We sell construction sets to toy shops, and this range needs a figure that shows what its joints can do.
We want a small one-eyed tripod robot, built from ball-and-socket construction pieces and posed by hand.

1. Volume: 100,000 figures a year. It is a cheap product.
2. The range's joint ball is 16.0 mm across, and that is fixed.
3. A child builds, poses and rebuilds it without tools. Legs and neck should part at a pull of 10 to 35 N, and every plain push-together connection should accept every other.
4. Each leg must swing 85° up and down from straight out and 35° to either side, and roll about its own length. The head must turn all the way round.
5. It must keep its pose on a slippery floor. Each joint should hold at least twice what the figure's own weight asks, also after years on a shelf.
6. It must stand on a surface tilted by 15°, wherever the head looks.
7. Standing height at most 140 mm; mass at most 50 g.
8. With the body held, a thumb pushing sideways on the eye with 20 N must do no damage.
9. We would also like it to take the usual toy abuse loads, 67 N and 133 N, without bending or breaking.
10. The head must not come apart in a child's hands.
11. Used indoors by children over three, on carpet and hard floors. Small parts are accepted. No batteries.
12. Colours are lime, black and silver, with a glossy green eye. They must not rub or chip off.
13. We have a plastics moulding shop with its own toolroom and hand assembly, and the trade's usual suppliers of screws, springs, pressings, castings, rubber, extrusions, printing and decoration. Slides in our moulds run along or square to the mould's opening, never slanted.

**Design reasoning**

**What the weight asks, and what the hands ask**

The figure weighs little, so hands set the loads. I expect about 44 g, which puts 0.43 N ÷ 3, or 0.143 N, on each foot. With a leg spread 29° from plumb, its foot stands 26 mm outboard of the hip, and on a slippery floor the hip must hold 0.143 × 26 = 3.7 N mm. A thumb at 20 N on the eye is a hundred times more force, on a long lever, and everything between eye and body must carry it.

**One joint in each leg**

A knee is tempting. But a leg made of a socket, a tube and a ball is 53.5 mm from ball to ball, and most of that is the room for the connections. With plumb legs of one such length the figure stands about 126 mm tall. A second length would make it 179 mm, against 140 allowed. So the legs are straight and the hip does everything.

The same sum settles the neck. A ball joint there, to the hips' sizes, would start the head 28.5 mm above the body, where a plain pivot starts it at 7 mm. That makes 147 mm, so the neck is a pivot that only turns.

The body is an upright column with three arms at 120°. The hip balls sit 21.8 mm from the axis.

**A cup that holds the ball and lets the neck past**

A round cup must reach past the ball's equator to hold it. With its lip 20° past, a neck of 6.6 mm would meet the rim after about 46°, and I need 85°. So I part the cup with a slot, 8.3 mm wide at its narrowest, which leaves two jaws. The neck swings down into the slot and the leg reaches 97° each way; toward either jaw it swings 44°.

The cup is 21 mm across. The arm's end stands 11 mm from the ball's centre, so it clears the cup by at least 0.5 mm at every angle.

The jaws are also the brake. Their mouth is 14.5 mm when relaxed, and the ball springs each lip out by 0.26 mm. The lips draw the ball down onto a dished seat. I estimate 13 N a jaw, which puts 9 N on the seat. At a friction of 0.2, the low end for acetal on ABS, the hip then holds 0.2 × (9 × 8 + 26 × 3) = 30 N mm, eight times the need. The cup is acetal, which springs well and slides on an ABS ball without grease.

**One plug for everything**

The tubes could be pressed together, but a press fit lives on constant squeeze, and plastic relaxes. I prefer a latch that lies relaxed once it is home. The plug is 6.9 mm across and 14 mm long, in a 7.0 mm port. A tongue cut from the plug carries a barb 0.45 mm high, which springs into a window. The tongue tapers from 1.6 to 0.9 mm, so that it bends at about 1% strain. Three flats on the nose carry twist.

The barb's return slope decides the pull. With slope a and friction f, each newton that presses the tongue in takes (tan a + f) / (1 − f tan a) of pull. Acetal in ABS, at 42° and 0.25, gives 1.5. The foot peg must be ABS because a ball is cemented on it, and ABS on ABS rubs at about 0.7. There 42° would give 4.3, so its slope is 22°, which brings it back to 1.5.

The strut is a 9.5 mm tube with 1.25 mm of wall round its bore. The socket's plug takes 14 mm of it and the foot's 10.5 mm, so 25 mm is as short as it can sensibly be. The foot's port is 3.5 mm shorter at the mouth, and the plug's root then serves as the foot's neck. The column is 33 mm long: two ports of 14.45 mm and a web between them. Its lower port stays free for other builds.

**The neck**

The neck piece, the collar, has the common plug below. Above it, a 7.4 mm journal turns in a 7.5 mm bore in the head, and a cone carries the head's weight. Two prongs each press a pad against the bore, with an estimated 4.3 N. That holds 2 × 4.3 × 3.35 = 29 N mm times the friction, so 6 to 10 N mm at 0.2 to 0.35. The head weighs about 11 g and its centre lies some 7.5 mm off the axis, so lying on its side it asks 0.8. Hooks on the prongs snap into the head once and for good; the head comes off by the plug.

The thumb pushes 42.3 mm above the plug's shoulder, which gives 846 N mm. The root is 6.9 mm round with a 2.8 mm core hole, a section modulus of 31 mm³, so it sees 27 MPa. In the fillet there I estimate up to 50, and acetal yields at about 65.

**A head that stays shut**

The head is two ABS shells with a seam round the waist. Screws would add bosses, pieces and work, and a child could undo them. I cement a lip of the front shell into the rear one, and two small latches hold the seam while the cement sets.

The neck's bore lies 50° askew to the rear shell's draw. Moulded in one, it would need a slanted slide, which we don't have. So the bearing is a piece of its own, the knuckle, cemented flush into the back of the head.

The eye is a white ball of 22 mm with a green lens in it. A painted iris would rub off, so the lens is tinted polycarbonate. The eyeball sits on two ribs of the rear shell and looks straight ahead before the face goes on; the lids clear it by 0.2 mm.

**Moulds and plastics**

At 100,000 figures, with three of each leg piece and six balls, everything is injection moulded, with the colour in the resin. Solvent cement bonds ABS and polycarbonate but not acetal, so the two acetal pieces, socket and collar, only snap.

The balls are moulded apart from hub and pegs. One mould then makes all six in black or lime, and the hole for the stud cores what would be a solid 16 mm lump. Stems, arms and plugs are cored with pockets, grooves and slits for the same reason. Nothing is bought in, and there are no cables.

**Putting it together**

The factory cements balls on the hub and the foot pegs, the lens into the eye carrier, the knuckle into the rear shell, then the eyeball on its ribs, and last the face. After that it is all clicks: peg and socket into each strut, each leg over its hip ball, the collar into the column, the head onto the collar. A damaged leg piece is swapped by hand. A broken head is replaced whole.

**Check against the brief**

- Volume: met by moulding. Cost: not costed.
- Ball: met, 16.0 mm.
- Parting pull: to be tested. I estimate 22 N at the hips and 16 to 28 N at the plugs.
- Interchange: met. Any plug latches in any port, though a socket or collar stands 3.5 mm proud in the foot's port.
- Leg swing: met, 97° and 44°, with all-round roll when the leg is held out. The sideways swing narrows toward the slot's ends. A leg goes right up only with the head turned away.
- Head turn: met, with no stop.
- Holding: to be tested in the normal stance, missed with the legs spread nearly flat. Ball and socket each 0.1 mm off size could bring a hip down to about 15 N mm, and relaxation could halve that. The 7.5 left is just twice the need in the normal stance, so these two sizes must be gauged. Legs spread nearly flat ask up to 0.143 × 53 = 7.6. There such a hip has no margin, and even one of nominal size, relaxed to 15, falls just short of twice. Before release the jaws must be made softer but sprung further, so that size tells less and the pull stays low, and ball and socket be held closer to size, until every hip keeps 2 × 7.6 = 15.2 N mm once relaxed and still parts within 35 N. The neck's 6 N mm, halved likewise, is still over three times its 0.8, but pads and bore must be gauged and tested too.
- Tilt of 15°: to be tested. I estimate 17° in the normal stance; a wider one helps.
- Height: met, 126 mm at most. Mass: met on the estimate of 44 g.
- 20 N on the eye: to be tested. The collar's root holds on paper; the column, at an estimated 30 MPa, and the cemented seats need proof.
- Abuse loads: missed. At 67 N sideways the collar's root would see 90 MPa, at 133 N twice that, and I expect it to start yielding at 26 to 48 N. A thicker neck would need a thicker plug, and so thicker tubes throughout. The column's 30 MPa would become 30 × 67 ÷ 20 = 100, over twice what ABS bears. So neck and column must both be thickened, and the mass reckoned again, unless the buyer gives up this wish, which is still to be asked. Either way, tests at these loads must show, before any figure is sold, that neither breaks to a sharp edge or point; one that does must be thickened. The model has neither this change nor the one to the hips yet: it still has the jaws, neck and column reckoned here.
- Closed head: to be tested, since it rests on the cement.
- Carpet: not shown. The stance is reckoned for a hard floor, and has to be tried on pile.
- Colours and no batteries: met.

One trade-off is deliberate. A leg forced against its stop pops off at an estimated 3 to 4 N at the foot. That will annoy some children, but it spares the jaws and the leg snaps back on.

design.py (build123d, millimetres) builds the pieces and their assembly, and ends with product, the parts list, where each made piece names the folder of its shop programs. Its other words: bodies: what moves as one, the first standing still; joins: how the copies of a body hold; joints: a tree, each at 0 in the pose drawn; holds_by: the pair that keeps a setting, or hand, or load; order: each copy with the way it comes from, and how far; show: about six seconds of the product at work; yearly: how many are made in a year; spec: the ratings, loads, sizes and flows of such a product; drives: what moves each axis.

FILE: design.py
"""Tripod robot from a ball-and-socket construction set: a hub, three legs on friction ball joints and a one-eyed head."""

import functools
import math

from build123d import *


# Sizes common to the set
BALL_D = 16
TUBE_D = 9.5
BALL_OFF = 11  # from a tube's end to the centre of its ball
EDGE_R = 0.5
DRAFT, TUBE_DRAFT = 1, 0.7
GATE_FLAT = 0.15
CEMENT_GAP = 0.1  # on the diameter of every solvent-cemented seat

# The stud on which a ball is cemented; it has the plug's diameter
STUD_PAST = 4.5  # it is straight up to the ball's centre
NOSE_TAPER, STUD_LEAD = 6, 0.4
SUMP_D, SUMP_L = 4, 0.8  # in the ball, clears the stud's gate
CORE_D, CORE_FLOOR = 2.5, 4

# The set's one plug, on sockets, foot pegs and the collar, and the port that takes it, at both ends of a strut and of the column
PLUG_D, PLUG_L, BORE_D = 6.9, 14, 7
BORE_DRAFT, DRAWN_L = 0.5, 6.5  # bore and plug taper alike, from so far before the key
LEAD_IN, SHOULDER_GAP = 0.3, 0.3
TONGUE_TIP, TONGUE_ROOT = 4.9, 11.8  # from the shoulder: the plug is whole where it leaves the port
TIP_T, ROOT_T, SLIT_W = 0.9, 1.6, 1  # the tongue tapers, and bends 0.35 at a strain of 1%
SLIT_RUN_OUT, SLIT_R = 1.2, 1.2  # eases the notch in front of the tongue
BACK_T, BACK_FROM, BACK_TO = 1.8, 1, 9.5  # a second slit cores the plugs of the legs
BARB_H, BARB_W, BARB_LAND, BARB_LEAD = 0.45, 2.6, 0.3, 25
ABS_RETURN, ACETAL_RETURN = 22, 42  # from the axis, to suit each plastic's friction: a firm pull parts the pieces
ABS_ROOT = 12.2  # the foot peg's tongue is rooted further in, since its flatter return moves the barb's crest that way
KEY_AT, KEY_L = 2.7, 3.5  # three flats on the nose carry the twist, and let it in only with the barb at a window
WINDOW_L, WINDOW_W = 4, 3.2
CATCH_L = 2.6  # the shorter window of the other ports

# Hub
COLUMN_D, COLUMN_L = 10, 33
COLUMN_WINDOW = 90  # the windows of both ports face the back
WEB_HOLE_D = 3  # through the web between the two ports
ARM_END, ARM_PITCH = 10.8, 120
SHOULDER_CONE = 8
NECK_D, NECK_L = 6.6, 4.6  # ends just inside the ball
GROOVE_FROM, GROOVE_TO, GROOVE_W, GROOVE_TOP = (7.7, 6, 6), 23.5, 2.6, 0.8  # cores each arm from below
RELIEF_FROM, RELIEF_TO, RELIEF_H = 3.1, 6.5, 3.4
RELIEF_FLOOR = 2.8  # beyond the arm's axis
NOTCH_FROM, NOTCH_TO, NOTCH_AT = 6, 9.8, 1.8  # its walls follow the mould's pull and not the arm's radius

# Socket
CUP_D = 21
MOUTH_D, MOUTH_Z = 14.5, 2.75  # one lip in each jaw, 20 degrees past the equator, drawn relaxed: the ball springs it out by 0.26
GRIP_W, GRIP_SLOPE, MOUTH_LEAD = 4.4, 22, 45  # the lips draw the ball down onto its seat
SEAT_D, SEAT_FOOT_D = 4.4, 7  # a dished boss on the cup's floor
CUP_WALL, CUP_FLOOR = 1.5, 8.2  # low down the cup is thin enough to spring
CUP_OVAL = (9.2, 7.9)  # the room round the ball: half sizes along and across the slot
PASS_AT, PASS_W, PASS_T = 7.3, 5.6, 1.4  # a slot in the cup's underside lets the mould form each lip
JAW_TOP, JAW_ARCH = 3.1, 11.5  # the arch leaves a blunt land along each jaw's rim
JAW_BEVEL = [(-18, 18, 30), (3.4, 6.9, 7.9)]  # two ovals: z, half size along the slot, half size across it
SLOT_W, SLOT_DEPTH, JAW_R = 7.8, 4.4, 3.5  # measured where the slot's two ends are SLOT_AT apart
SLOT_AT, SLOT_FLARE = 14, 18
STEM_END, STEM_R = 17.5, 1.2
POCKET_AT, POCKET_W = 1.6, 4
POCKETS = [(0, 5.6, -2.4), (-90, 5, 1)]  # turn from the slot, length, floor from the stem's axis

# Strut
STRUT_L = 25
FOOT_CUT = 3.5  # the foot's port is shorter by this at its mouth, so that the plug's root is the foot's neck
FOOT_WINDOW = 30  # round the strut, from the mould's pull
STEM_WINDOWS = (180, 270)  # two latch positions for the socket

# Collar and knuckle, which are the neck's pivot; heights count from the collar's top
COLLAR_L = 4.5
JOURNAL_D = 7.4
JOURNAL_TOP, JOURNAL_PLAY = 11.5, 0.1  # the journal carries side loads, and the cone at its top the thrust
PIVOT_D, PIVOT_TOP, PRONG_PLAY = 6.7, 23, 0.2  # the bore above the journal, with two prongs in it
SPLIT_FROM, SPLIT_ROOT, SPLIT_TIP = 10.5, 1.2, 2.2
PIVOT_CORE_D, PIVOT_CORE_END = 2.8, -6.5
PAD_L, PAD_W, PAD_SQUEEZE, PAD_LEAD = 0.6, 4.5, 0.25, 10  # a friction pad on each prong, curved like the bore and drawn relaxed
HOOK_H, HOOK_L, HOOK_PLAY, HOOK_LEAD = 0.4, 2.2, 0.2, 25  # square hooks, snapped in once: the head comes off by its plug
KNUCKLE_D, KNUCKLE_AT, KNUCKLE_MOUTH = 13.2, 7.2, 2.5
KNUCKLE_TOP, SLEEVE_D = 20, 9.4
DIMPLE_D, DIMPLE_AT = 5, 5.2

# Head: the origin is the eye's centre, z runs out through the eye, x toward the chin
EYE_AHEAD, EYE_ABOVE, POD_TILT = 12.8, 30.7, 50  # from the collar's top; the tilt is from the column
SEAM, SEAM_GAP, SEAM_DRAFT = -7.5, 0.15, 6
# Sections: crown (x, z), flank (y, z), chin (x, z), fullness
WAIST = (13.6, SEAM, 14.8, SEAM, 18.2, SEAM, 2.25)
FACE = [
    WAIST,
    (13.1, -2, 14.2, -3.8, 16.3, -3.5, 2.2),
    (12.6, 2.9, 13.1, -0.3, 13.4, 1.5, 2.15),
    (11.6, 5.9, 12.2, 1.4, 11.1, 4.7, 2.05),
    (10.4, 6.7, 11.4, 1.8, 10, 5.6, 2),
    (8.2, 6, 10.2, 1.7, 8.4, 5.6, 2),
    (5, 3, 5, 3, 5, 3, 2),
]
SKULL = [
    WAIST,
    (12.4, -13, 14.4, -13, 17.8, -13, 2.25),
    (11.2, -17.5, 12.8, -17.5, 14.6, -17.5, 2.25),
    (9.8, -20.3, 10.6, -20.3, 10.6, -20.3, 2.25),
    (5.5, -22, 5.5, -22, 5.5, -22, 2.1),
    (1, -22.5, 1, -22.5, 1, -22.5, 2),
]
# Rooms inside, as level sections (z, crown, flank, chin, fullness)
FACE_ROOM = [(-10, 11.5, 12.6, 16, 2.25), (SEAM, 11.45, 12.5, 15.9, 2.25), (-3.5, 11.4, 11.8, 13.6, 2.15), (0, 11.35, 11.35, 11.35, 2)]
SKULL_ROOM = [(-6, 11.4, 12.6, 16, 2.25), (-12.5, 10.1, 12, 15.2, 2.25), (-16.3, 9, 10.8, 12.8, 2.25), (-18.4, 8, 8.9, 9.1, 2.25), (-19.8, 4.5, 4.5, 4.5, 2.1)]
FLAP_ROOM = [(-7, 12.6, 13.75, 17.15, 2.25), (-12, 11.5, 13.4, 16.8, 2.25), (-15, 10.8, 12.7, 15.7, 2.25)]
LIP_AT, LIP_H, LIP_PLAY = 1.25, 1.4, 0.1
CHEEK_AZ, CHEEK_Z, CHEEK_AT, CHEEK_SLOPE, CHEEK_R = 68, -2.8, 13.5, 22, 14
VENT_X, VENT_Z, VENT_L, VENT_W = 8.7, -10.9, 3, 1.5  # the latch window in each side of the rear shell
CREASE_X, CREASE_END, CREASE_W = 11, -14.8, 1  # the slit beside it, which frees the wall to spring
FLAP_W = 11  # so much of that wall is thinned
TAB_TURN, TAB_W, TAB_T, TAB_TOP = 20, 3, 1.1, -6  # a tab of the front shell lies behind each window
LUG_Y, LUG_H, LUG_W, LUG_L, LUG_PLAY = 13.15, 0.9, 1.1, 2.1, 0.1  # its lug catches by 0.3, which tab and wall share as they spring
FOOT_X, FOOT_L, FOOT_W, FOOT_TOP = 3.8, 19.6, 14.8, -17.5  # the knuckle's foot, let flush into the back of the head
FOOT_WALL, PASSAGE_X, PASSAGE_L, PASSAGE_W = 1.4, 2, 16.8, 10.2  # its pocket, and the opening in that for the pivot
RIB_T, RIB_W = 1.5, 6  # two curved ribs seat and centre the eyeball

# Eyeball
EYE_D = 22
LENS_D, LENS_LAND = 17.4, 0.3
EYE_WALL, EYE_BACK, EYE_GAP = 2.8, -8, 0.2  # its flat back lies on the ribs, and the lids stand just clear of it
PILOT_D, PILOT_L, PILOT_WALL = 12, 1.8, 1.4  # a ring on its back, between the ribs
SPIGOT_D, SPIGOT_L, SPIGOT_WALL = 15, 2.5, 1.4

# Ranges; those of a hip count from the leg held out in line with its arm
HIP_LIFT, HIP_SWING = 97, 44  # each way; a degree or two further, the ball's neck meets the slot's end or a jaw

HUB_Z, HUB_LEAN, HUB_TURN = 56.2, (-6, 3.5), 2
LEG_HEADINGS = (-9, 114, 256)
LEG_ROLLS = (5, 183, -17)
LEG_LATCHES = (1, 1, 0)  # which of the strut's upper windows holds the socket
HEAD_TURN = -45

HIP_R = ARM_END + BALL_OFF
FIT = BORE_D - PLUG_D
KEY_FROM = PLUG_L - KEY_L
LEG_L = STEM_END + STRUT_L + BALL_OFF
LENS_RIM = math.sqrt(EYE_D**2 - LENS_D**2) / 2
LENS_SEAT = LENS_RIM - LENS_LAND
LIP_END = SEAM - LIP_H
LUG_TOP = VENT_Z + VENT_L / 2 - LUG_PLAY

FLIP = Rot(180, 0, 0)
UP = (Align.CENTER, Align.CENTER, Align.MIN)
DOWN = (Align.CENTER, Align.CENTER, Align.MAX)


def tan(degrees):
    return math.tan(math.radians(degrees))


def turned(points):
    """A solid of revolution about Z through the corners (r, z)."""
    with BuildPart() as solid:
        with BuildSketch(Plane.XZ):
            with BuildLine():
                Polyline(*points, close=True)
            make_face()
        revolve(axis=Axis.Z)
    return solid.part


def flats(at, start, latches):
    """What the key takes off a round plug or bore from a depth on: a flat on each of its four sides that has no latch."""
    with BuildPart() as part:
        for side in sorted({0, 90, 180, 270} - set(latches)):
            with Locations(Rot(0, 0, side) * Pos(at, 0, start)):
                Box(BORE_D, BORE_D, PLUG_L, align=(Align.MIN, Align.CENTER, Align.MIN))
    return part.part


def barrel(d, key, end):
    """The round body of a plug or bore whose key begins at a depth: straight at the mouth, and drafted further in."""
    r, start = d / 2, key - DRAWN_L
    return Rot(0, 0, 180) * turned([(0, 0), (r, 0), (r, start), (r - (end - start) * tan(BORE_DRAFT), end), (0, end)])


# The frame of a plug or port has its origin in the mouth, z into the bore and x through the latch window.
@functools.cache
def plug(back_angle, cored_from=None, rooted=TONGUE_ROOT):
    """The set's plug: a solid root, a keyed nose, and a tongue that is rooted in the nose and carries a barb, curved like the bore."""
    r, deep = PLUG_D / 2, 2 * BARB_H
    rise = TONGUE_TIP + BARB_H / tan(back_angle)
    land = rise + BARB_LAND
    root = r - (rooted - KEY_FROM + DRAWN_L) * tan(BORE_DRAFT) - ROOT_T
    notch = (r - TIP_T - SLIT_W, TONGUE_TIP - LEAD_IN)
    with BuildSketch(Plane.XZ) as slits:
        tongue = [(PLUG_D, TONGUE_TIP), (r - TIP_T, TONGUE_TIP), (root, rooted)]
        Polygon(*tongue, (root - SLIT_W, rooted), notch, (PLUG_D, notch[1] - 2 * SLIT_RUN_OUT), align=None)
        fillet(slits.vertices().group_by(Axis.Y)[-1], 0.4 * SLIT_W)
        fillet(slits.vertices().sort_by_distance((*notch, 0))[0], SLIT_R)
        if cored_from:
            with Locations((BACK_T + SLIT_W / 2 - r, (cored_from + BACK_TO) / 2)):
                SlotOverall(BACK_TO - cored_from, SLIT_W, rotation=90)
    with BuildPart() as part:
        with Locations((BARB_H, 0, 0)):
            add(turned([(0, rise - deep / tan(back_angle)), (r - deep, rise - deep / tan(back_angle)), (r, rise), (r, land), (r - deep, land + deep / tan(BARB_LEAD)), (0, land + deep / tan(BARB_LEAD))]))
        Box(PLUG_D, BARB_W, PLUG_L, align=(Align.MIN, Align.CENTER, Align.MIN), mode=Mode.INTERSECT)
        add(barrel(PLUG_D, KEY_FROM, PLUG_L))
        add(flats(KEY_AT, KEY_FROM, [0]), mode=Mode.SUBTRACT)
        chamfer(part.edges().group_by(Axis.Z)[-1], LEAD_IN)
        extrude(slits.sketch, amount=PLUG_D, both=True, mode=Mode.SUBTRACT)
    return part.part


def port(depth, latches=(0,)):
    """The room of a port: the plug's bore with its lead-in, and from that depth on the key for its nose."""
    with BuildPart() as room:
        add(barrel(BORE_D, depth, depth + KEY_L + SHOULDER_GAP / 2))
        Cone(BORE_D / 2 + LEAD_IN, BORE_D / 2, LEAD_IN, align=UP)
        add(flats(KEY_AT + FIT / 2, depth, latches), mode=Mode.SUBTRACT)
    return room.part


def window(reach=TUBE_D, askew=0, at=TONGUE_TIP, length=CATCH_L):
    """The latch window of a port. Where it lies askew to the mould's pull, one wall follows the pull."""
    side = WINDOW_W / 2
    edge = math.sqrt(BORE_D**2 / 4 - side**2)
    flared = [(edge, -side), (reach, -side - (reach - edge) * tan(askew))] if askew else [(reach, -side)]
    with BuildPart() as part:
        with BuildSketch(Plane.XY.offset(at)):
            Polygon((side, -side), *flared, (reach, side), (side, side), align=None)
        extrude(amount=length)
    return part.part


def stud(neck):
    """The neck that runs on into a ball, along -z from a tube's end."""
    r, end = PLUG_D / 2, -BALL_OFF - STUD_PAST
    with BuildPart() as part:
        add(turned([(0, 0), (neck / 2, 0), (neck / 2, -NECK_L), (r, -NECK_L - LEAD_IN), (r, -BALL_OFF), (r - STUD_PAST * tan(NOSE_TAPER), end), (0, end)]))
        chamfer(part.edges().group_by(Axis.Z)[0], STUD_LEAD)
    return part.part


ARMS = [Rot(0, 0, k * ARM_PITCH) for k in range(3)]
ARM_ENDS = [arm * Pos(ARM_END, 0, 0) * Rot(0, -90, 0) for arm in ARMS]
COLUMN_PORTS = [Rot(0, 0, COLUMN_WINDOW) * end * Pos(0, 0, -COLUMN_L / 2) for end in (Location(), FLIP)]


def relief(reach=TUBE_D):
    """The deep window in the -y side of the first arm's root, which cores it."""
    with BuildPart() as part:
        with BuildSketch(Plane.XZ.offset(-RELIEF_FLOOR)):
            with Locations(((RELIEF_FROM + RELIEF_TO) / 2, 0)):
                drawn = TUBE_D * tan(TUBE_DRAFT)
                RectangleRounded(RELIEF_TO - RELIEF_FROM - drawn, RELIEF_H - drawn, EDGE_R)
        extrude(amount=RELIEF_FLOOR + reach, taper=-TUBE_DRAFT)
    return part.part


def grooves():
    """The grooves that core the arms and their studs from below."""
    grown = 2 * TUBE_D * tan(DRAFT)
    with BuildPart() as part:
        for arm, start in zip(ARMS, GROOVE_FROM):
            with BuildSketch(Plane(arm).offset(GROOVE_TOP - TUBE_D)):
                with Locations(((start + GROOVE_TO) / 2, 0)):
                    SlotOverall(GROOVE_TO - start + grown, GROOVE_W + grown)
            extrude(amount=TUBE_D, taper=DRAFT)
    return part.part


def column_rooms():
    """The column's two ports, which meet in a hole through the web between them."""
    with BuildPart() as room:
        add(port(KEY_FROM + SHOULDER_GAP))
        Cylinder(WEB_HOLE_D / 2, COLUMN_L / 2, align=UP)
    return [place * room.part for place in COLUMN_PORTS]


def make_hub():
    """A column with the set's port at each end, and three arms that end in studs."""
    r, column, half = TUBE_D / 2, COLUMN_D / 2, COLUMN_L / 2
    with BuildPart() as arm:
        add(turned([(0, -r * tan(SHOULDER_CONE)), (r, 0), (r, ARM_END), (0, ARM_END)]))
        fillet(arm.edges().filter_by(GeomType.CIRCLE).sort_by(Axis.Z)[0], EDGE_R)
        add(stud(NECK_D))
    with BuildPart() as notch:
        with BuildSketch(Plane.XY.offset(NOTCH_AT + r)):
            with Locations(((NOTCH_FROM + NOTCH_TO) / 2, NOTCH_AT + r / 2)):
                RectangleRounded(NOTCH_TO - NOTCH_FROM, r, EDGE_R)
        extrude(amount=-r, taper=DRAFT)
    with BuildPart() as hub:
        add(turned([(0, -half), (column, -half), (column + half * tan(TUBE_DRAFT), 0), (column, half), (0, half)]))
        fillet([face.outer_wire().edge() for face in hub.faces().filter_by(GeomType.PLANE)], EDGE_R)
        with Locations(*ARM_ENDS):
            add(arm.part)
        add(grooves(), mode=Mode.SUBTRACT)
        add(column_rooms(), mode=Mode.SUBTRACT)
        with Locations(*COLUMN_PORTS):
            add(window(), mode=Mode.SUBTRACT)
        add(relief(), mode=Mode.SUBTRACT)
        add([ARMS[1] * notch.part, (ARMS[1] * notch.part).mirror(Plane.XZ)], mode=Mode.SUBTRACT)
    return hub.part


def coring(length):
    """A blind, drafted hole that comes up a peg's axis to just under its shoulder."""
    r = CORE_D / 2
    return turned([(0, -CORE_FLOOR), (r, -CORE_FLOOR), (r + length * tan(TUBE_DRAFT), -CORE_FLOOR - length), (0, -CORE_FLOOR - length)])


def make_foot_peg():
    """A plug with a hollow stud, which turns a strut's port into a ball end."""
    with BuildPart() as peg:
        add(stud(PLUG_D))
        add(Pos(0, 0, -FOOT_CUT) * plug(ABS_RETURN, FOOT_CUT + BACK_FROM, ABS_ROOT))
        add(coring(BALL_D), mode=Mode.SUBTRACT)
    return peg.part


def ball_hole():
    """The blind hole of a ball, with its lead-in and a sump in its floor."""
    r, sump = (PLUG_D + CEMENT_GAP) / 2, SUMP_D / 2
    mouth = math.sqrt(BALL_D**2 / 4 - r**2)
    floor = [(0, -STUD_PAST - SUMP_L), (sump - EDGE_R, -STUD_PAST - SUMP_L), (sump, -STUD_PAST), (r - STUD_PAST * tan(NOSE_TAPER), -STUD_PAST), (r, 0)]
    return turned([*floor, (r, mouth - 2 * LEAD_IN), (r + LEAD_IN, mouth), (r + LEAD_IN, BALL_D), (0, BALL_D)])


def make_ball():
    """The joint ball, which is also the foot. Its gate leaves a small flat at the pole."""
    with BuildPart() as ball:
        Sphere(BALL_D / 2)
        split(bisect_by=Plane.XY.offset(GATE_FLAT - BALL_D / 2))
        add(ball_hole(), mode=Mode.SUBTRACT)
    return ball.part


STEM_PLUG = Pos(0, 0, -STEM_END) * Rot(0, 180, 0)


def pocket(turn, length, floor, reach=TUBE_D):
    """A pocket that cores the socket's stem."""
    grown = 2 * (reach - TUBE_D / 2) * tan(TUBE_DRAFT)
    with BuildPart() as part:
        with BuildSketch(Plane.YZ.offset(reach)):
            with Locations((0, POCKET_AT + POCKETS[0][1] / 2 - STEM_END)):
                RectangleRounded(POCKET_W + grown, length + grown, EDGE_R + grown / 2)
        extrude(amount=floor - reach, taper=TUBE_DRAFT)
    return Rot(0, 0, turn) * part.part


def cup_skin():
    """The outside of the socket: a ball on a stem. An oval bevel rounds the jaws down toward the slot."""
    cup, r, top = CUP_D / 2, TUBE_D / 2, JAW_BEVEL[-1][0]
    with BuildPart() as bevel:
        for z, along, across in JAW_BEVEL:
            with BuildSketch(Plane.XY.offset(z)):
                Ellipse(along, across)
        loft(ruled=True)
    with BuildPart() as skin:
        with BuildSketch(Plane.XZ) as section:
            with BuildLine():
                outside = RadiusArc((math.sqrt(cup**2 - top**2), top), (r, -math.sqrt(cup**2 - r**2)), cup)
                Polyline(outside @ 1, (r, -STEM_END), (0, -STEM_END), (0, top), outside @ 0)
            make_face()
            for corner, radius in ((outside @ 1, STEM_R), ((r, -STEM_END, 0), EDGE_R)):
                fillet(section.vertices().sort_by_distance(corner)[0], radius)
        revolve(axis=Axis.Z)
        add(bevel.part, mode=Mode.INTERSECT)
        with Locations((0, 0, JAW_TOP - JAW_ARCH)):
            Cylinder(JAW_ARCH, 2 * CUP_D, rotation=(90, 0, 0), mode=Mode.INTERSECT)
    return skin.part


def cup_room():
    """The inside of the cup. It touches the ball only with a seat on its floor and a lip in each jaw."""
    ball, mouth, shell, seat = BALL_D / 2, MOUTH_D / 2, CUP_D / 2 - CUP_WALL, SEAT_D / 2
    reach = shell - mouth
    with BuildPart() as oval:
        for z in (-shell, ball):
            with BuildSketch(Plane.XY.offset(z)):
                Ellipse(*(half + z * tan(DRAFT) for half in CUP_OVAL))
        loft(ruled=True)
    with BuildPart() as lips:
        add(turned([(mouth, MOUTH_Z), (shell, MOUTH_Z + reach / tan(MOUTH_LEAD)), (shell, MOUTH_Z - reach / tan(GRIP_SLOPE))]))
        Box(GRIP_W, CUP_D, CUP_D, mode=Mode.INTERSECT)
    with BuildPart() as room:
        with BuildSketch(Plane.XZ):
            with BuildLine():
                dish = RadiusArc((0, -ball), (seat, -math.sqrt(ball**2 - seat**2)), -ball)
                wall = RadiusArc((math.sqrt(shell**2 - CUP_FLOOR**2), -CUP_FLOOR), (shell, 0), -shell)
                Polyline(dish @ 1, (SEAT_FOOT_D / 2, -CUP_FLOOR), wall @ 0)
                Polyline(wall @ 1, (shell, ball), (0, ball), dish @ 0)
            make_face()
        revolve(axis=Axis.Z)
        add(oval.part, mode=Mode.INTERSECT)
        add(lips.part, mode=Mode.SUBTRACT)
    return room.part


def lip_pass(reach=CUP_D):
    """The slot that comes up through the cup to the underside of the +y lip."""
    mouth, grown = MOUTH_D / 2, 2 * reach * tan(TUBE_DRAFT)
    with BuildPart() as part:
        with BuildSketch(Plane.XY.offset(MOUTH_Z - reach)):
            with Locations((0, PASS_AT)):
                RectangleRounded(PASS_W + grown, PASS_T + grown, EDGE_R + grown / 2)
        extrude(amount=reach, taper=TUBE_DRAFT)
        add(turned([(0, MOUTH_Z), (mouth, MOUTH_Z), (mouth + reach * tan(GRIP_SLOPE), MOUTH_Z - reach), (0, MOUTH_Z - reach)]), mode=Mode.INTERSECT)
    return part.part


def jaw_slot():
    """The +x half of the flared slot in which the ball's neck swings."""
    flare = (CUP_D - SLOT_AT) * tan(SLOT_FLARE) / 2
    side, corner, axle = SLOT_W / 2 + flare, JAW_R - flare, SLOT_W / 2 - SLOT_DEPTH
    top = axle + corner
    with BuildPart() as slot:
        with BuildSketch(Plane.YZ.offset(CUP_D / 2)):
            with BuildLine():
                ThreePointArc((-side, axle), (0, axle - side), (side, axle))
                RadiusArc((side, axle), (side + corner, top), corner)
                Polyline((side + corner, top), (CUP_D, top), (CUP_D, CUP_D), (-CUP_D, CUP_D), (-CUP_D, top), (-side - corner, top))
                RadiusArc((-side - corner, top), (-side, axle), corner)
            make_face()
        extrude(amount=-CUP_D / 2, taper=SLOT_FLARE)
    return slot.part


def make_socket():
    """A cup with two sprung jaws, on a cored stem that ends in a plug."""
    with BuildPart() as socket:
        add(cup_skin())
        add(cup_room(), mode=Mode.SUBTRACT)
        with PolarLocations(0, 2):
            add([jaw_slot(), lip_pass()], mode=Mode.SUBTRACT)
        for sizes in POCKETS:
            add(pocket(*sizes), mode=Mode.SUBTRACT)
        add(STEM_PLUG * plug(ACETAL_RETURN, BACK_FROM))
    return socket.part


FOOT_PORT = Pos(0, 0, -STRUT_L) * Rot(0, 0, FOOT_WINDOW)
STEM_PORTS = [Rot(0, 0, turn) * FLIP for turn in STEM_WINDOWS]


def strut_rooms():
    """The foot's plug seats on the key in its port, the socket's on its shoulder."""
    latches = [(STEM_WINDOWS[0] - turn) % 360 for turn in STEM_WINDOWS]
    lower = FOOT_PORT * port(KEY_FROM - FOOT_CUT)
    return [lower, STEM_PORTS[0] * port(KEY_FROM + SHOULDER_GAP, latches)]


def make_strut():
    """A tube with a port at each end."""
    with BuildPart() as strut:
        Cylinder(TUBE_D / 2, STRUT_L, align=DOWN)
        fillet(strut.edges().filter_by(GeomType.CIRCLE), EDGE_R)
        add(strut_rooms(), mode=Mode.SUBTRACT)
        with Locations(FOOT_PORT):
            add(window(askew=FOOT_WINDOW, at=TONGUE_TIP - FOOT_CUT, length=WINDOW_L), mode=Mode.SUBTRACT)
        with Locations(*STEM_PORTS):
            add(window(), mode=Mode.SUBTRACT)
    return strut.part


def pivot_core(top=PIVOT_TOP + HOOK_PLAY + HOOK_L):
    """The drafted hole that cores the collar from between its prongs."""
    r = PIVOT_CORE_D / 2
    return turned([(0, PIVOT_CORE_END), (r, PIVOT_CORE_END), (r + (top - PIVOT_CORE_END) * tan(BORE_DRAFT), top), (0, top)])


def make_collar():
    """The neck: a collar with the set's plug below it, and above it a journal and two prongs, whose pads rub and whose hooks catch in the knuckle."""
    r, journal, bore, prong = TUBE_D / 2, JOURNAL_D / 2, PIVOT_D / 2, (PIVOT_D - PRONG_PLAY) / 2
    root, catch = JOURNAL_TOP + journal - prong, PIVOT_TOP + HOOK_PLAY
    land, tip = catch + BARB_LAND, catch + HOOK_L
    with BuildPart() as grip:
        with Locations((PAD_SQUEEZE, 0, 0)):
            add(turned([(0, catch - PAD_L - bore / tan(PAD_LEAD)), (bore, catch - PAD_L), (bore, catch), (0, catch)]))
        with Locations((PAD_SQUEEZE + HOOK_H, 0, 0)):
            add(turned([(0, catch), (bore, catch), (bore, land), (bore - (tip - land) * tan(HOOK_LEAD), tip), (0, tip)]))
        Box(TUBE_D, PAD_W, tip, align=(Align.MIN, Align.CENTER, Align.MIN), mode=Mode.INTERSECT)
    with BuildPart() as collar:
        with BuildSketch(Plane.XZ) as section:
            rounded = [(r, -COLLAR_L), (r, 0), (journal, 0)]
            Polygon((0, -COLLAR_L), *rounded, (journal, JOURNAL_TOP), (prong, root), (prong, catch), (0, catch), align=None)
            fillet([section.vertices().sort_by_distance((*corner, 0))[0] for corner in rounded], EDGE_R)
        revolve(axis=Axis.Z)
        with PolarLocations(0, 2):
            add(grip.part)
        with BuildSketch(Plane.XZ) as split:
            Polygon((-SPLIT_ROOT / 2, SPLIT_FROM), (SPLIT_ROOT / 2, SPLIT_FROM), (SPLIT_TIP / 2, tip), (-SPLIT_TIP / 2, tip), align=None)
            fillet(split.vertices().group_by(Axis.Y)[0], 0.4 * SPLIT_ROOT)
        extrude(amount=TUBE_D, both=True, mode=Mode.SUBTRACT)
        add(Pos(0, 0, -COLLAR_L) * FLIP * plug(ACETAL_RETURN))
        fillet(collar.edges().filter_by_position(Axis.Z, -COLLAR_L, -COLLAR_L).sort_by(SortBy.LENGTH)[0], LEAD_IN)
        add(pivot_core(), mode=Mode.SUBTRACT)
    return collar.part


def ring(crown, crown_z, flank, flank_z, chin, chin_z, n, count=24):
    """A section round the pod through its crown, both flanks and its chin. n: 2 is an ellipse, more is fuller."""
    points = []
    for k in range(count):
        c, s = math.cos(k * math.tau / count), math.sin(k * math.tau / count)
        full = (abs(c) ** n + abs(s) ** n) ** (-1 / n)
        z = flank_z + (chin_z - crown_z) / 2 * c + ((chin_z + crown_z) / 2 - flank_z) * c * c
        points.append(Vector((chin - crown) / 2 + (chin + crown) / 2 * c * full, flank * s * full, z))
    return Wire([Edge.make_spline(points, periodic=True, parameters=list(range(count + 1)))])


def eased(rows, between=3):
    """More sections, on curves that pass through the given ones, never overshoot them, and leave the first at the seam's draft."""
    steps = [math.dist(a[:6], b[:6]) for a, b in zip(rows, rows[1:])]
    rates = [[(v - u) / h for u, v in zip(a, b)] for a, b, h in zip(rows, rows[1:], steps)]
    first = [max(rate, -tan(SEAM_DRAFT) * abs(rates[0][1])) if i in (0, 2, 4) else rate for i, rate in enumerate(rates[0])]
    slopes = [first, *([2 * p * q / (p + q) if p * q > 0 else 0 for p, q in zip(a, b)] for a, b in zip(rates, rates[1:])), rates[-1]]
    out = []
    for k, h in enumerate(steps):
        for t in (i / between for i in range(between)):
            weights = ((1 + 2 * t) * (1 - t) ** 2, t * t * (3 - 2 * t), t * (1 - t) ** 2 * h, t * t * (t - 1) * h)
            out.append([sum(w * v for w, v in zip(weights, column)) for column in zip(rows[k], rows[k + 1], slopes[k], slopes[k + 1])])
    return [*out, rows[-1]]


def pod(rows):
    """A smooth solid through the sections."""
    return Solid.make_loft([ring(*row) for row in eased(rows)])


def level(rows):
    return [(crown, z, flank, z, chin, z, n) for z, crown, flank, chin, n in rows]


def band(inset, low, high):
    """The waist's outline, set in and drawn between two heights; it is widest at the top."""
    crown, _, flank, _, chin, _, n = WAIST
    rows = [(z, crown - d, flank - d, chin - d, n) for z, d in ((low, inset + (high - low) * tan(DRAFT)), (high, inset))]
    return Solid.make_loft([ring(*row) for row in level(rows)])


POD = Pos(EYE_AHEAD, 0, EYE_ABOVE) * Rot(0, POD_TILT, 0)  # the head, seen from the collar's top
TABS = [Pos(VENT_X, side * LUG_Y, 0) * Rot(0, 0, side * (90 - TAB_TURN)) * Pos(-LUG_H, 0, 0) for side in (1, -1)]  # x runs outward


@functools.cache
def face_skin():
    """The outside of the front shell, with a shallow scoop in each cheek."""
    with BuildPart() as skin:
        add(pod(FACE))
        with Locations(*(Rot(0, 0, side * CHEEK_AZ) * Pos(CHEEK_AT, 0, CHEEK_Z) * Rot(0, -CHEEK_SLOPE, 0) * Pos(CHEEK_R, 0, 0) for side in (1, -1))):
            Cylinder(CHEEK_R, EYE_D, rotation=(90, 0, 0), mode=Mode.SUBTRACT)
    return skin.part


@functools.cache
def face_room():
    """The inside of the front shell, which closes round the eyeball."""
    with BuildPart() as room:
        add(pod(level(FACE_ROOM)))
        Sphere(EYE_D / 2 + EYE_GAP, arc_size1=0, align=UP)
    return room.part


def tabs():
    """The front shell's two tabs, each with a lug that latches in a window of the rear shell."""
    end = LUG_TOP - LUG_L
    with BuildPart() as tab:
        with BuildSketch(Plane.XZ):
            Polygon((-TAB_T, TAB_TOP), (-TAB_T, end), (0, end), (0, TAB_TOP), align=None)
        extrude(amount=TAB_W / 2, both=True)
        with BuildSketch(Plane.XZ):
            Polygon((0, end), (LUG_H, LUG_TOP - BARB_LAND), (LUG_H, LUG_TOP), (0, LUG_TOP), align=None)
        extrude(amount=LUG_W / 2, both=True)
    return [place * tab.part for place in TABS]


def make_front_shell():
    """The face, with the lids that keep the eyeball in, the lip that is cemented into the rear shell, and two latches."""
    with BuildPart() as shell:
        add(face_skin())
        add(band(LIP_AT, LIP_END, SEAM))
        add(face_room(), mode=Mode.SUBTRACT)
        add(tabs())
    return shell.part


def foot(grown=0, top=FOOT_TOP):
    """The outline of the knuckle's foot, drawn out backward from a height with its draft."""
    with BuildPart() as part:
        with BuildSketch(Plane.XY.offset(top)):
            with Locations((FOOT_X, 0)):
                SlotOverall(FOOT_L + 2 * grown, FOOT_W + 2 * grown)
        extrude(amount=-TUBE_D, taper=-DRAFT)
    return part.part


def pivot_bore():
    """The knuckle's bore: the journal's bearing, the cone that carries the head, and the bore in which the prongs rub."""
    r, bore = (JOURNAL_D + JOURNAL_PLAY) / 2, PIVOT_D / 2
    mouth = [(0, KNUCKLE_MOUTH), (r + LEAD_IN, KNUCKLE_MOUTH), (r, KNUCKLE_MOUTH + LEAD_IN)]
    wide = bore + (PIVOT_TOP - JOURNAL_TOP) * tan(BORE_DRAFT)
    return turned([*mouth, (r, JOURNAL_TOP - JOURNAL_PLAY / 2), (wide, JOURNAL_TOP + JOURNAL_D / 2 - wide), (bore, PIVOT_TOP), (0, PIVOT_TOP)])


def make_knuckle():
    """The neck's bearing, with a dimple in each side. Its bore lies askew to the rear shell's draw, so it is moulded apart and cemented in"""
    ball, sleeve = KNUCKLE_D / 2, SLEEVE_D / 2
    with BuildPart() as knuckle:
        with BuildSketch(Plane.XZ):
            with BuildLine():
                chin = RadiusArc((math.sqrt(ball**2 - (KNUCKLE_AT - KNUCKLE_MOUTH) ** 2), KNUCKLE_MOUTH), (ball, KNUCKLE_AT), -ball)
                Polyline(chin @ 1, (ball, KNUCKLE_TOP), (0, KNUCKLE_TOP), (0, KNUCKLE_MOUTH), chin @ 0)
            make_face()
        revolve(axis=Axis.Z)
        split(bisect_by=Plane(POD).offset(FOOT_TOP), keep=Keep.BOTTOM)
        add(POD * (pod(SKULL) & foot()))
        add(turned([(0, KNUCKLE_AT), (sleeve + (PIVOT_TOP - KNUCKLE_AT) * tan(TUBE_DRAFT), KNUCKLE_AT), (sleeve, PIVOT_TOP), (0, PIVOT_TOP)]))
        split(bisect_by=Plane.XY.offset(PIVOT_TOP), keep=Keep.BOTTOM)
        add(pivot_bore(), mode=Mode.SUBTRACT)
        for side in (1, -1):
            with BuildSketch(Plane((0, side * DIMPLE_AT, KNUCKLE_AT), z_dir=(0, side, 0))):
                Circle(DIMPLE_D / 2)
            extrude(amount=ball, taper=-DRAFT, mode=Mode.SUBTRACT)
    return knuckle.part


@functools.cache
def skull_skin():
    """The outside of the rear shell, with the pocket for the knuckle's foot."""
    with BuildPart() as skin:
        add(pod(SKULL))
        split(bisect_by=Plane.XY.offset(SEAM - SEAM_GAP), keep=Keep.BOTTOM)
        add(foot(CEMENT_GAP / 2), mode=Mode.SUBTRACT)
    return skin.part


@functools.cache
def skull_room():
    """The inside of the rear shell: it thins the wall at each latch, and leaves the back of the knuckle's pocket and the eyeball's two ribs."""
    floor, pilot = FOOT_TOP + FOOT_WALL, (PILOT_D + CEMENT_GAP) / 2
    drawn = (EYE_BACK - PILOT_L - FOOT_TOP) * tan(DRAFT)
    with BuildPart() as ribs:
        with BuildSketch(Plane.XZ):
            inside = [(pilot - drawn, FOOT_TOP), (pilot, EYE_BACK - PILOT_L), (pilot, EYE_BACK - LEAD_IN), (pilot + LEAD_IN, EYE_BACK)]
            Polygon(*inside, (pilot + RIB_T, EYE_BACK), (pilot + RIB_T + drawn, FOOT_TOP), align=None)
        revolve(axis=Axis.Z)
        with BuildSketch(Plane.XY.offset(EYE_BACK)):
            Rectangle(RIB_W, EYE_D)
        extrude(amount=FOOT_TOP - EYE_BACK, taper=-DRAFT, mode=Mode.INTERSECT)
    with BuildPart() as flaps:
        with BuildSketch(Plane.XY.offset(SEAM + 1)):
            with Locations((CREASE_X + CREASE_W - FLAP_W / 2, 0)):
                Rectangle(FLAP_W, 2 * EYE_D)
        zone = extrude(amount=-TUBE_D, taper=DRAFT)
        add(Solid.make_loft([ring(*row) for row in level(FLAP_ROOM)]), mode=Mode.INTERSECT)
    with BuildPart() as room:
        add(band(LIP_AT - LIP_PLAY, LIP_END, SEAM + 1))
        add(zone, mode=Mode.SUBTRACT)
        add([pod(level(SKULL_ROOM)), flaps.part])
        add([foot(FOOT_WALL, floor), ribs.part], mode=Mode.SUBTRACT)
        with BuildSketch(Plane.XY.offset(FOOT_TOP)):
            with Locations((PASSAGE_X, 0)):
                SlotOverall(PASSAGE_L, PASSAGE_W)
        extrude(amount=FOOT_WALL, taper=-DRAFT)
    return room.part


def latch_openings(reach=EYE_D):
    """The window and the slit in the -y side of the rear shell."""
    with BuildPart() as part:
        with BuildSketch(Plane.XZ.offset(LUG_Y - LUG_H - 2 * TAB_T)):
            with Locations((VENT_X, VENT_Z)):
                RectangleRounded(VENT_W, VENT_L, LUG_PLAY)
            with Locations((CREASE_X, SEAM)):
                SlotOverall(2 * (SEAM - CREASE_END), CREASE_W, rotation=90)
        extrude(amount=reach)
    return part.part


def make_rear_shell():
    """The back of the head, which carries the knuckle and the eyeball."""
    with BuildPart() as shell:
        add(skull_skin())
        add(skull_room(), mode=Mode.SUBTRACT)
        add([latch_openings(), latch_openings().mirror(Plane.XZ)], mode=Mode.SUBTRACT)
    return shell.part


def eye_room():
    """The inside of the eyeball, with the bore for the lens's spigot."""
    hole, inner = SPIGOT_D / 2, EYE_D / 2 - EYE_WALL
    seat = LENS_SEAT - SPIGOT_L - SHOULDER_GAP
    low = hole - inner * tan(DRAFT)
    floor = EYE_BACK + EYE_WALL
    turn, corner = (low, -math.sqrt(inner**2 - low**2)), (math.sqrt(inner**2 - floor**2), floor)
    with BuildPart() as room:
        with BuildSketch(Plane.XZ):
            with BuildLine():
                Polyline(corner, (0, floor), (0, LENS_SEAT), (hole + LEAD_IN, LENS_SEAT), (hole, LENS_SEAT - LEAD_IN), (hole, seat), turn)
                RadiusArc(turn, corner, inner)
            make_face()
        revolve(axis=Axis.Z)
    return room.part


def pilot_ring():
    """The ring on the eyeball's back that aims it."""
    r, end = PILOT_D / 2, EYE_BACK - PILOT_L
    return turned([(r, EYE_BACK), (r, end + LEAD_IN), (r - LEAD_IN, end), (r - PILOT_WALL + PILOT_L * tan(2 * DRAFT), end), (r - PILOT_WALL, EYE_BACK)])


def make_eye_carrier():
    """The white of the eye: a hollow ball with a seat for the lens, and a flat back with a pilot."""
    with BuildPart() as carrier:
        Sphere(EYE_D / 2)
        split(bisect_by=Plane.XY.offset(LENS_SEAT), keep=Keep.BOTTOM)
        split(bisect_by=Plane.XY.offset(EYE_BACK))
        add(pilot_ring())
        add(eye_room(), mode=Mode.SUBTRACT)
    return carrier.part


def make_lens():
    """A tinted dome on the eyeball's own sphere, with a spigot that is cemented into the carrier."""
    r, rim, spigot = EYE_D / 2, LENS_D / 2, (SPIGOT_D - CEMENT_GAP) / 2
    inner, hole, end = r - EYE_WALL, spigot - SPIGOT_WALL, LENS_SEAT - SPIGOT_L
    edge, turn = (rim, LENS_RIM), (hole, math.sqrt(inner**2 - hole**2))
    with BuildPart() as lens:
        with BuildSketch(Plane.XZ):
            with BuildLine():
                RadiusArc((0, r), edge, r)
                Polyline(edge, (rim, LENS_SEAT), (spigot, LENS_SEAT), (spigot, end + LEAD_IN), (spigot - LEAD_IN, end), (hole + SPIGOT_L * tan(2 * DRAFT), end), turn)
                RadiusArc(turn, (0, inner), -inner)
                Line((0, inner), (0, r))
            make_face()
        revolve(axis=Axis.Z)
    return lens.part


# Places. Each leg is spread just so far that its foot stands on the floor.
HUB = Pos(0, 0, HUB_Z) * Rot(*HUB_LEAN, 0) * Rot(0, 0, HUB_TURN)
HIPS = [HUB * end * Pos(0, 0, -BALL_OFF) for end in ARM_ENDS]
SPREADS = [math.degrees(math.acos((hip.position.Z - BALL_D / 2) / LEG_L)) for hip in HIPS]
SOCKETS = [Pos(hip.position) * Rot(0, 0, heading) * Rot(0, -spread, 0) * Rot(0, 0, roll) for hip, heading, spread, roll in zip(HIPS, LEG_HEADINGS, SPREADS, LEG_ROLLS)]
STRUTS = [socket * STEM_PLUG * STEM_PORTS[latch].inverse() for socket, latch in zip(SOCKETS, LEG_LATCHES)]
PEGS = [strut * FOOT_PORT for strut in STRUTS]
FEET = [peg * Pos(0, 0, -BALL_OFF) for peg in PEGS]
COLLAR = HUB * Pos(0, 0, COLUMN_L / 2 + COLLAR_L) * Rot(0, 0, COLUMN_WINDOW)
KNUCKLE = COLLAR * Rot(0, 0, HEAD_TURN - COLUMN_WINDOW)
HEAD = KNUCKLE * POD

if __name__ == "__main__":
    ball, socket, strut, peg = make_ball(), make_socket(), make_strut(), make_foot_peg()
    assembly = Compound(children=[
        HUB * make_hub(),  # Hub-1
        *[place * ball for place in (HIPS[0], HIPS[2], *FEET)],  # Black ball
        HIPS[1] * ball,  # Lime ball-1
        *[place * socket for place in SOCKETS],  # Socket
        *[place * strut for place in STRUTS],  # Strut
        *[place * peg for place in PEGS],  # Foot peg
        COLLAR * make_collar(),  # Collar-1
        KNUCKLE * make_knuckle(),  # Knuckle-1
        HEAD * make_rear_shell(),  # Rear shell-1
        HEAD * make_front_shell(),  # Front shell-1
        HEAD * make_eye_carrier(),  # Eye carrier-1
        HEAD * make_lens(),  # Lens-1
    ])

LEGS = ("right", "rear", "front")
HIP_BALLS = ("Black ball-1", "Lime ball-1", "Black ball-2")
FOOT_BALLS = ("Black ball-3", "Black ball-4", "Black ball-5")
LIME, BLACK, SILVER = "#62b414 plastic", "#201a16 plastic", "#8c8684 plastic"


def way(place, x=0, y=0, z=0):
    """A direction of a place, in the product's frame."""
    return tuple((place * Pos(x, y, z)).position - place.position)


def hip_joint(k):
    """turn lifts the leg from one end of the slot to the other, with the head turned away. With the leg held out, lean swings it from jaw to jaw and tilt rolls it."""
    arm, leg = Vector(way(HIPS[k], z=-1)), Vector(way(SOCKETS[k], z=-1))
    across = arm.cross(Vector(0, 0, 1)).normalized()
    askew = math.degrees(math.asin(leg.dot(across)))
    out = (leg - across * leg.dot(across)).get_angle(arm)
    name = f"{LEGS[k]} hip"
    return {
        "name": name, "type": "ball", "on": "hub", "moves": f"{LEGS[k]} leg", "at": tuple(HIPS[k].position), "axis": tuple(across),
        "range": {"turn": [round(out - HIP_LIFT), round(out + HIP_LIFT)], "lean": [round(-askew - HIP_SWING), round(-askew + HIP_SWING)], "tilt": [-180, 180]},
        "after": {f"{name}.turn": round(out), "neck": (k * ARM_PITCH - HEAD_TURN) % 360 - 180}, "lifted": True, "holds_by": [f"Socket-{k + 1}", HIP_BALLS[k]],
    }


def leg_steps(k):
    """A leg is put together in the hand and snapped over its hip ball."""
    n, leg = k + 1, LEGS[k]
    return [
        {"group": f"{leg} foot", "steps": [{"put": [f"Foot peg-{n}"]}, {"put": [FOOT_BALLS[k]], "from": way(FEET[k], z=-1), "travel": 15}]},
        {"group": f"{leg} leg", "steps": [
            {"put": [f"Strut-{n}"]},
            {"put": [f"@{leg} foot"], "from": way(FEET[k], z=-1), "travel": 14},
            {"put": [f"Socket-{n}"], "from": way(SOCKETS[k], z=1), "travel": 18},
        ]},
        {"put": [f"@{leg} leg"], "from": way(SOCKETS[k], z=-1), "travel": 15},
    ]


# The figure has no motor, cable or board: every joint is set by hand and kept by friction.
product = {
    "name": "Construction toy tripod robot",
    "yearly": 100000,
    "pieces": {
        "Hub": {"folder": "hub", "material": "ABS", "finish": LIME},
        "Black ball": {"folder": "ball", "material": "ABS", "finish": BLACK},
        "Lime ball": {"folder": "ball", "material": "ABS", "finish": LIME},
        "Socket": {"folder": "socket", "material": "acetal (POM)", "finish": BLACK},
        "Strut": {"folder": "strut", "material": "ABS", "finish": SILVER},
        "Foot peg": {"folder": "foot_peg", "material": "ABS", "finish": SILVER},
        "Collar": {"folder": "collar", "material": "acetal (POM)", "finish": LIME},
        "Knuckle": {"folder": "knuckle", "material": "ABS", "finish": LIME},
        "Rear shell": {"folder": "rear_shell", "material": "ABS", "finish": LIME},
        "Front shell": {"folder": "front_shell", "material": "ABS", "finish": LIME},
        "Eye carrier": {"folder": "eye_carrier", "material": "ABS", "finish": "#e8e0d0 plastic"},
        "Lens": {"folder": "lens", "material": "PC", "finish": "#14701c plastic"},  # tinted and translucent
    },
    "bodies": {
        "hub": ["Hub-1", *HIP_BALLS, "Collar-1"],
        **{f"{leg} leg": [f"Socket-{n}", f"Strut-{n}", f"Foot peg-{n}", FOOT_BALLS[n - 1]] for n, leg in enumerate(LEGS, 1)},
        "head": ["Knuckle-1", "Rear shell-1", "Front shell-1", "Eye carrier-1", "Lens-1"],
    },
    # Every glue is solvent cement. Plugs and hips part at a pull of 10 to 30 N; the snaps inside the head are for good.
    "joins": [
        *[join for n in (1, 2, 3) for join in (
            [HIP_BALLS[n - 1], "Hub-1", "glue"],
            [FOOT_BALLS[n - 1], f"Foot peg-{n}", "glue"],
            [f"Foot peg-{n}", f"Strut-{n}", "snap"],
            [f"Socket-{n}", f"Strut-{n}", "snap"],
            [f"Socket-{n}", HIP_BALLS[n - 1], "snap"],
        )],
        ["Collar-1", "Hub-1", "snap"],
        ["Collar-1", "Knuckle-1", "snap"],
        ["Knuckle-1", "Rear shell-1", "glue"],
        ["Front shell-1", "Rear shell-1", "glue"],
        ["Front shell-1", "Rear shell-1", "snap"],
        ["Eye carrier-1", "Rear shell-1", "glue"],
        ["Lens-1", "Eye carrier-1", "glue"],
    ],
    # A hip holds 30 to 60 N mm and the neck 8; the figure's weight asks under 4 of a hip, and 1 of the neck when the figure lies on its side.
    "joints": [
        *[hip_joint(k) for k in range(3)],
        {"name": "neck", "type": "hinge", "on": "hub", "moves": "head", "at": tuple(COLLAR.position), "axis": way(HUB, z=1), "holds_by": ["Collar-1", "Knuckle-1"]},
    ],
    "order": [
        {"put": ["Hub-1"]},
        *[{"put": [HIP_BALLS[k]], "from": way(HIPS[k], z=-1), "travel": 15} for k in range(3)],
        *[step for k in range(3) for step in leg_steps(k)],
        {"group": "eyeball", "steps": [{"put": ["Eye carrier-1"]}, {"put": ["Lens-1"], "from": way(HEAD, z=1), "travel": 8}]},
        {"group": "head", "steps": [
            {"put": ["Rear shell-1"]},
            {"put": ["Knuckle-1"], "from": way(HEAD, z=-1), "travel": 15},
            {"put": ["@eyeball"], "from": way(HEAD, z=1), "travel": 8},
            {"put": ["Front shell-1"], "from": way(HEAD, z=1), "travel": 25},
        ]},
        {"put": ["Collar-1"], "from": way(HUB, z=1), "travel": 20},
        {"put": ["@head"], "from": way(HUB, z=1), "travel": 30},
    ],
    "show": [
        {"move": {"neck": -80}, "seconds": 0.8},
        {"move": {"neck": 45, "right hip.turn": 95}, "seconds": 1.2},
        {"move": {"right hip.turn": 58, "right hip.lean": 25}, "seconds": 0.5},
        {"move": {"right hip.lean": -25, "right hip.tilt": 40}, "seconds": 0.6},
        {"move": {"right hip.turn": 0, "right hip.lean": 0, "right hip.tilt": 0, "neck": -60}, "seconds": 0.8},
        {"move": {"front hip.turn": 80}, "seconds": 0.6},
        {"move": {"front hip.turn": 0, "neck": 160}, "seconds": 0.8},
        {"move": {"rear hip.turn": 80}, "seconds": 0.6},
        {"move": {"rear hip.turn": 0, "neck": 0}, "seconds": 0.8},
    ],
    "drives": [],
    "spec": {
        "grams": 44,
        "loads": [{"on": "Lens-1", "newtons": 20, "way": way(HUB, x=-1), "at": tuple((HEAD * Pos(0, 0, EYE_D / 2)).position)}],  # a thumb against the eye
    },
}
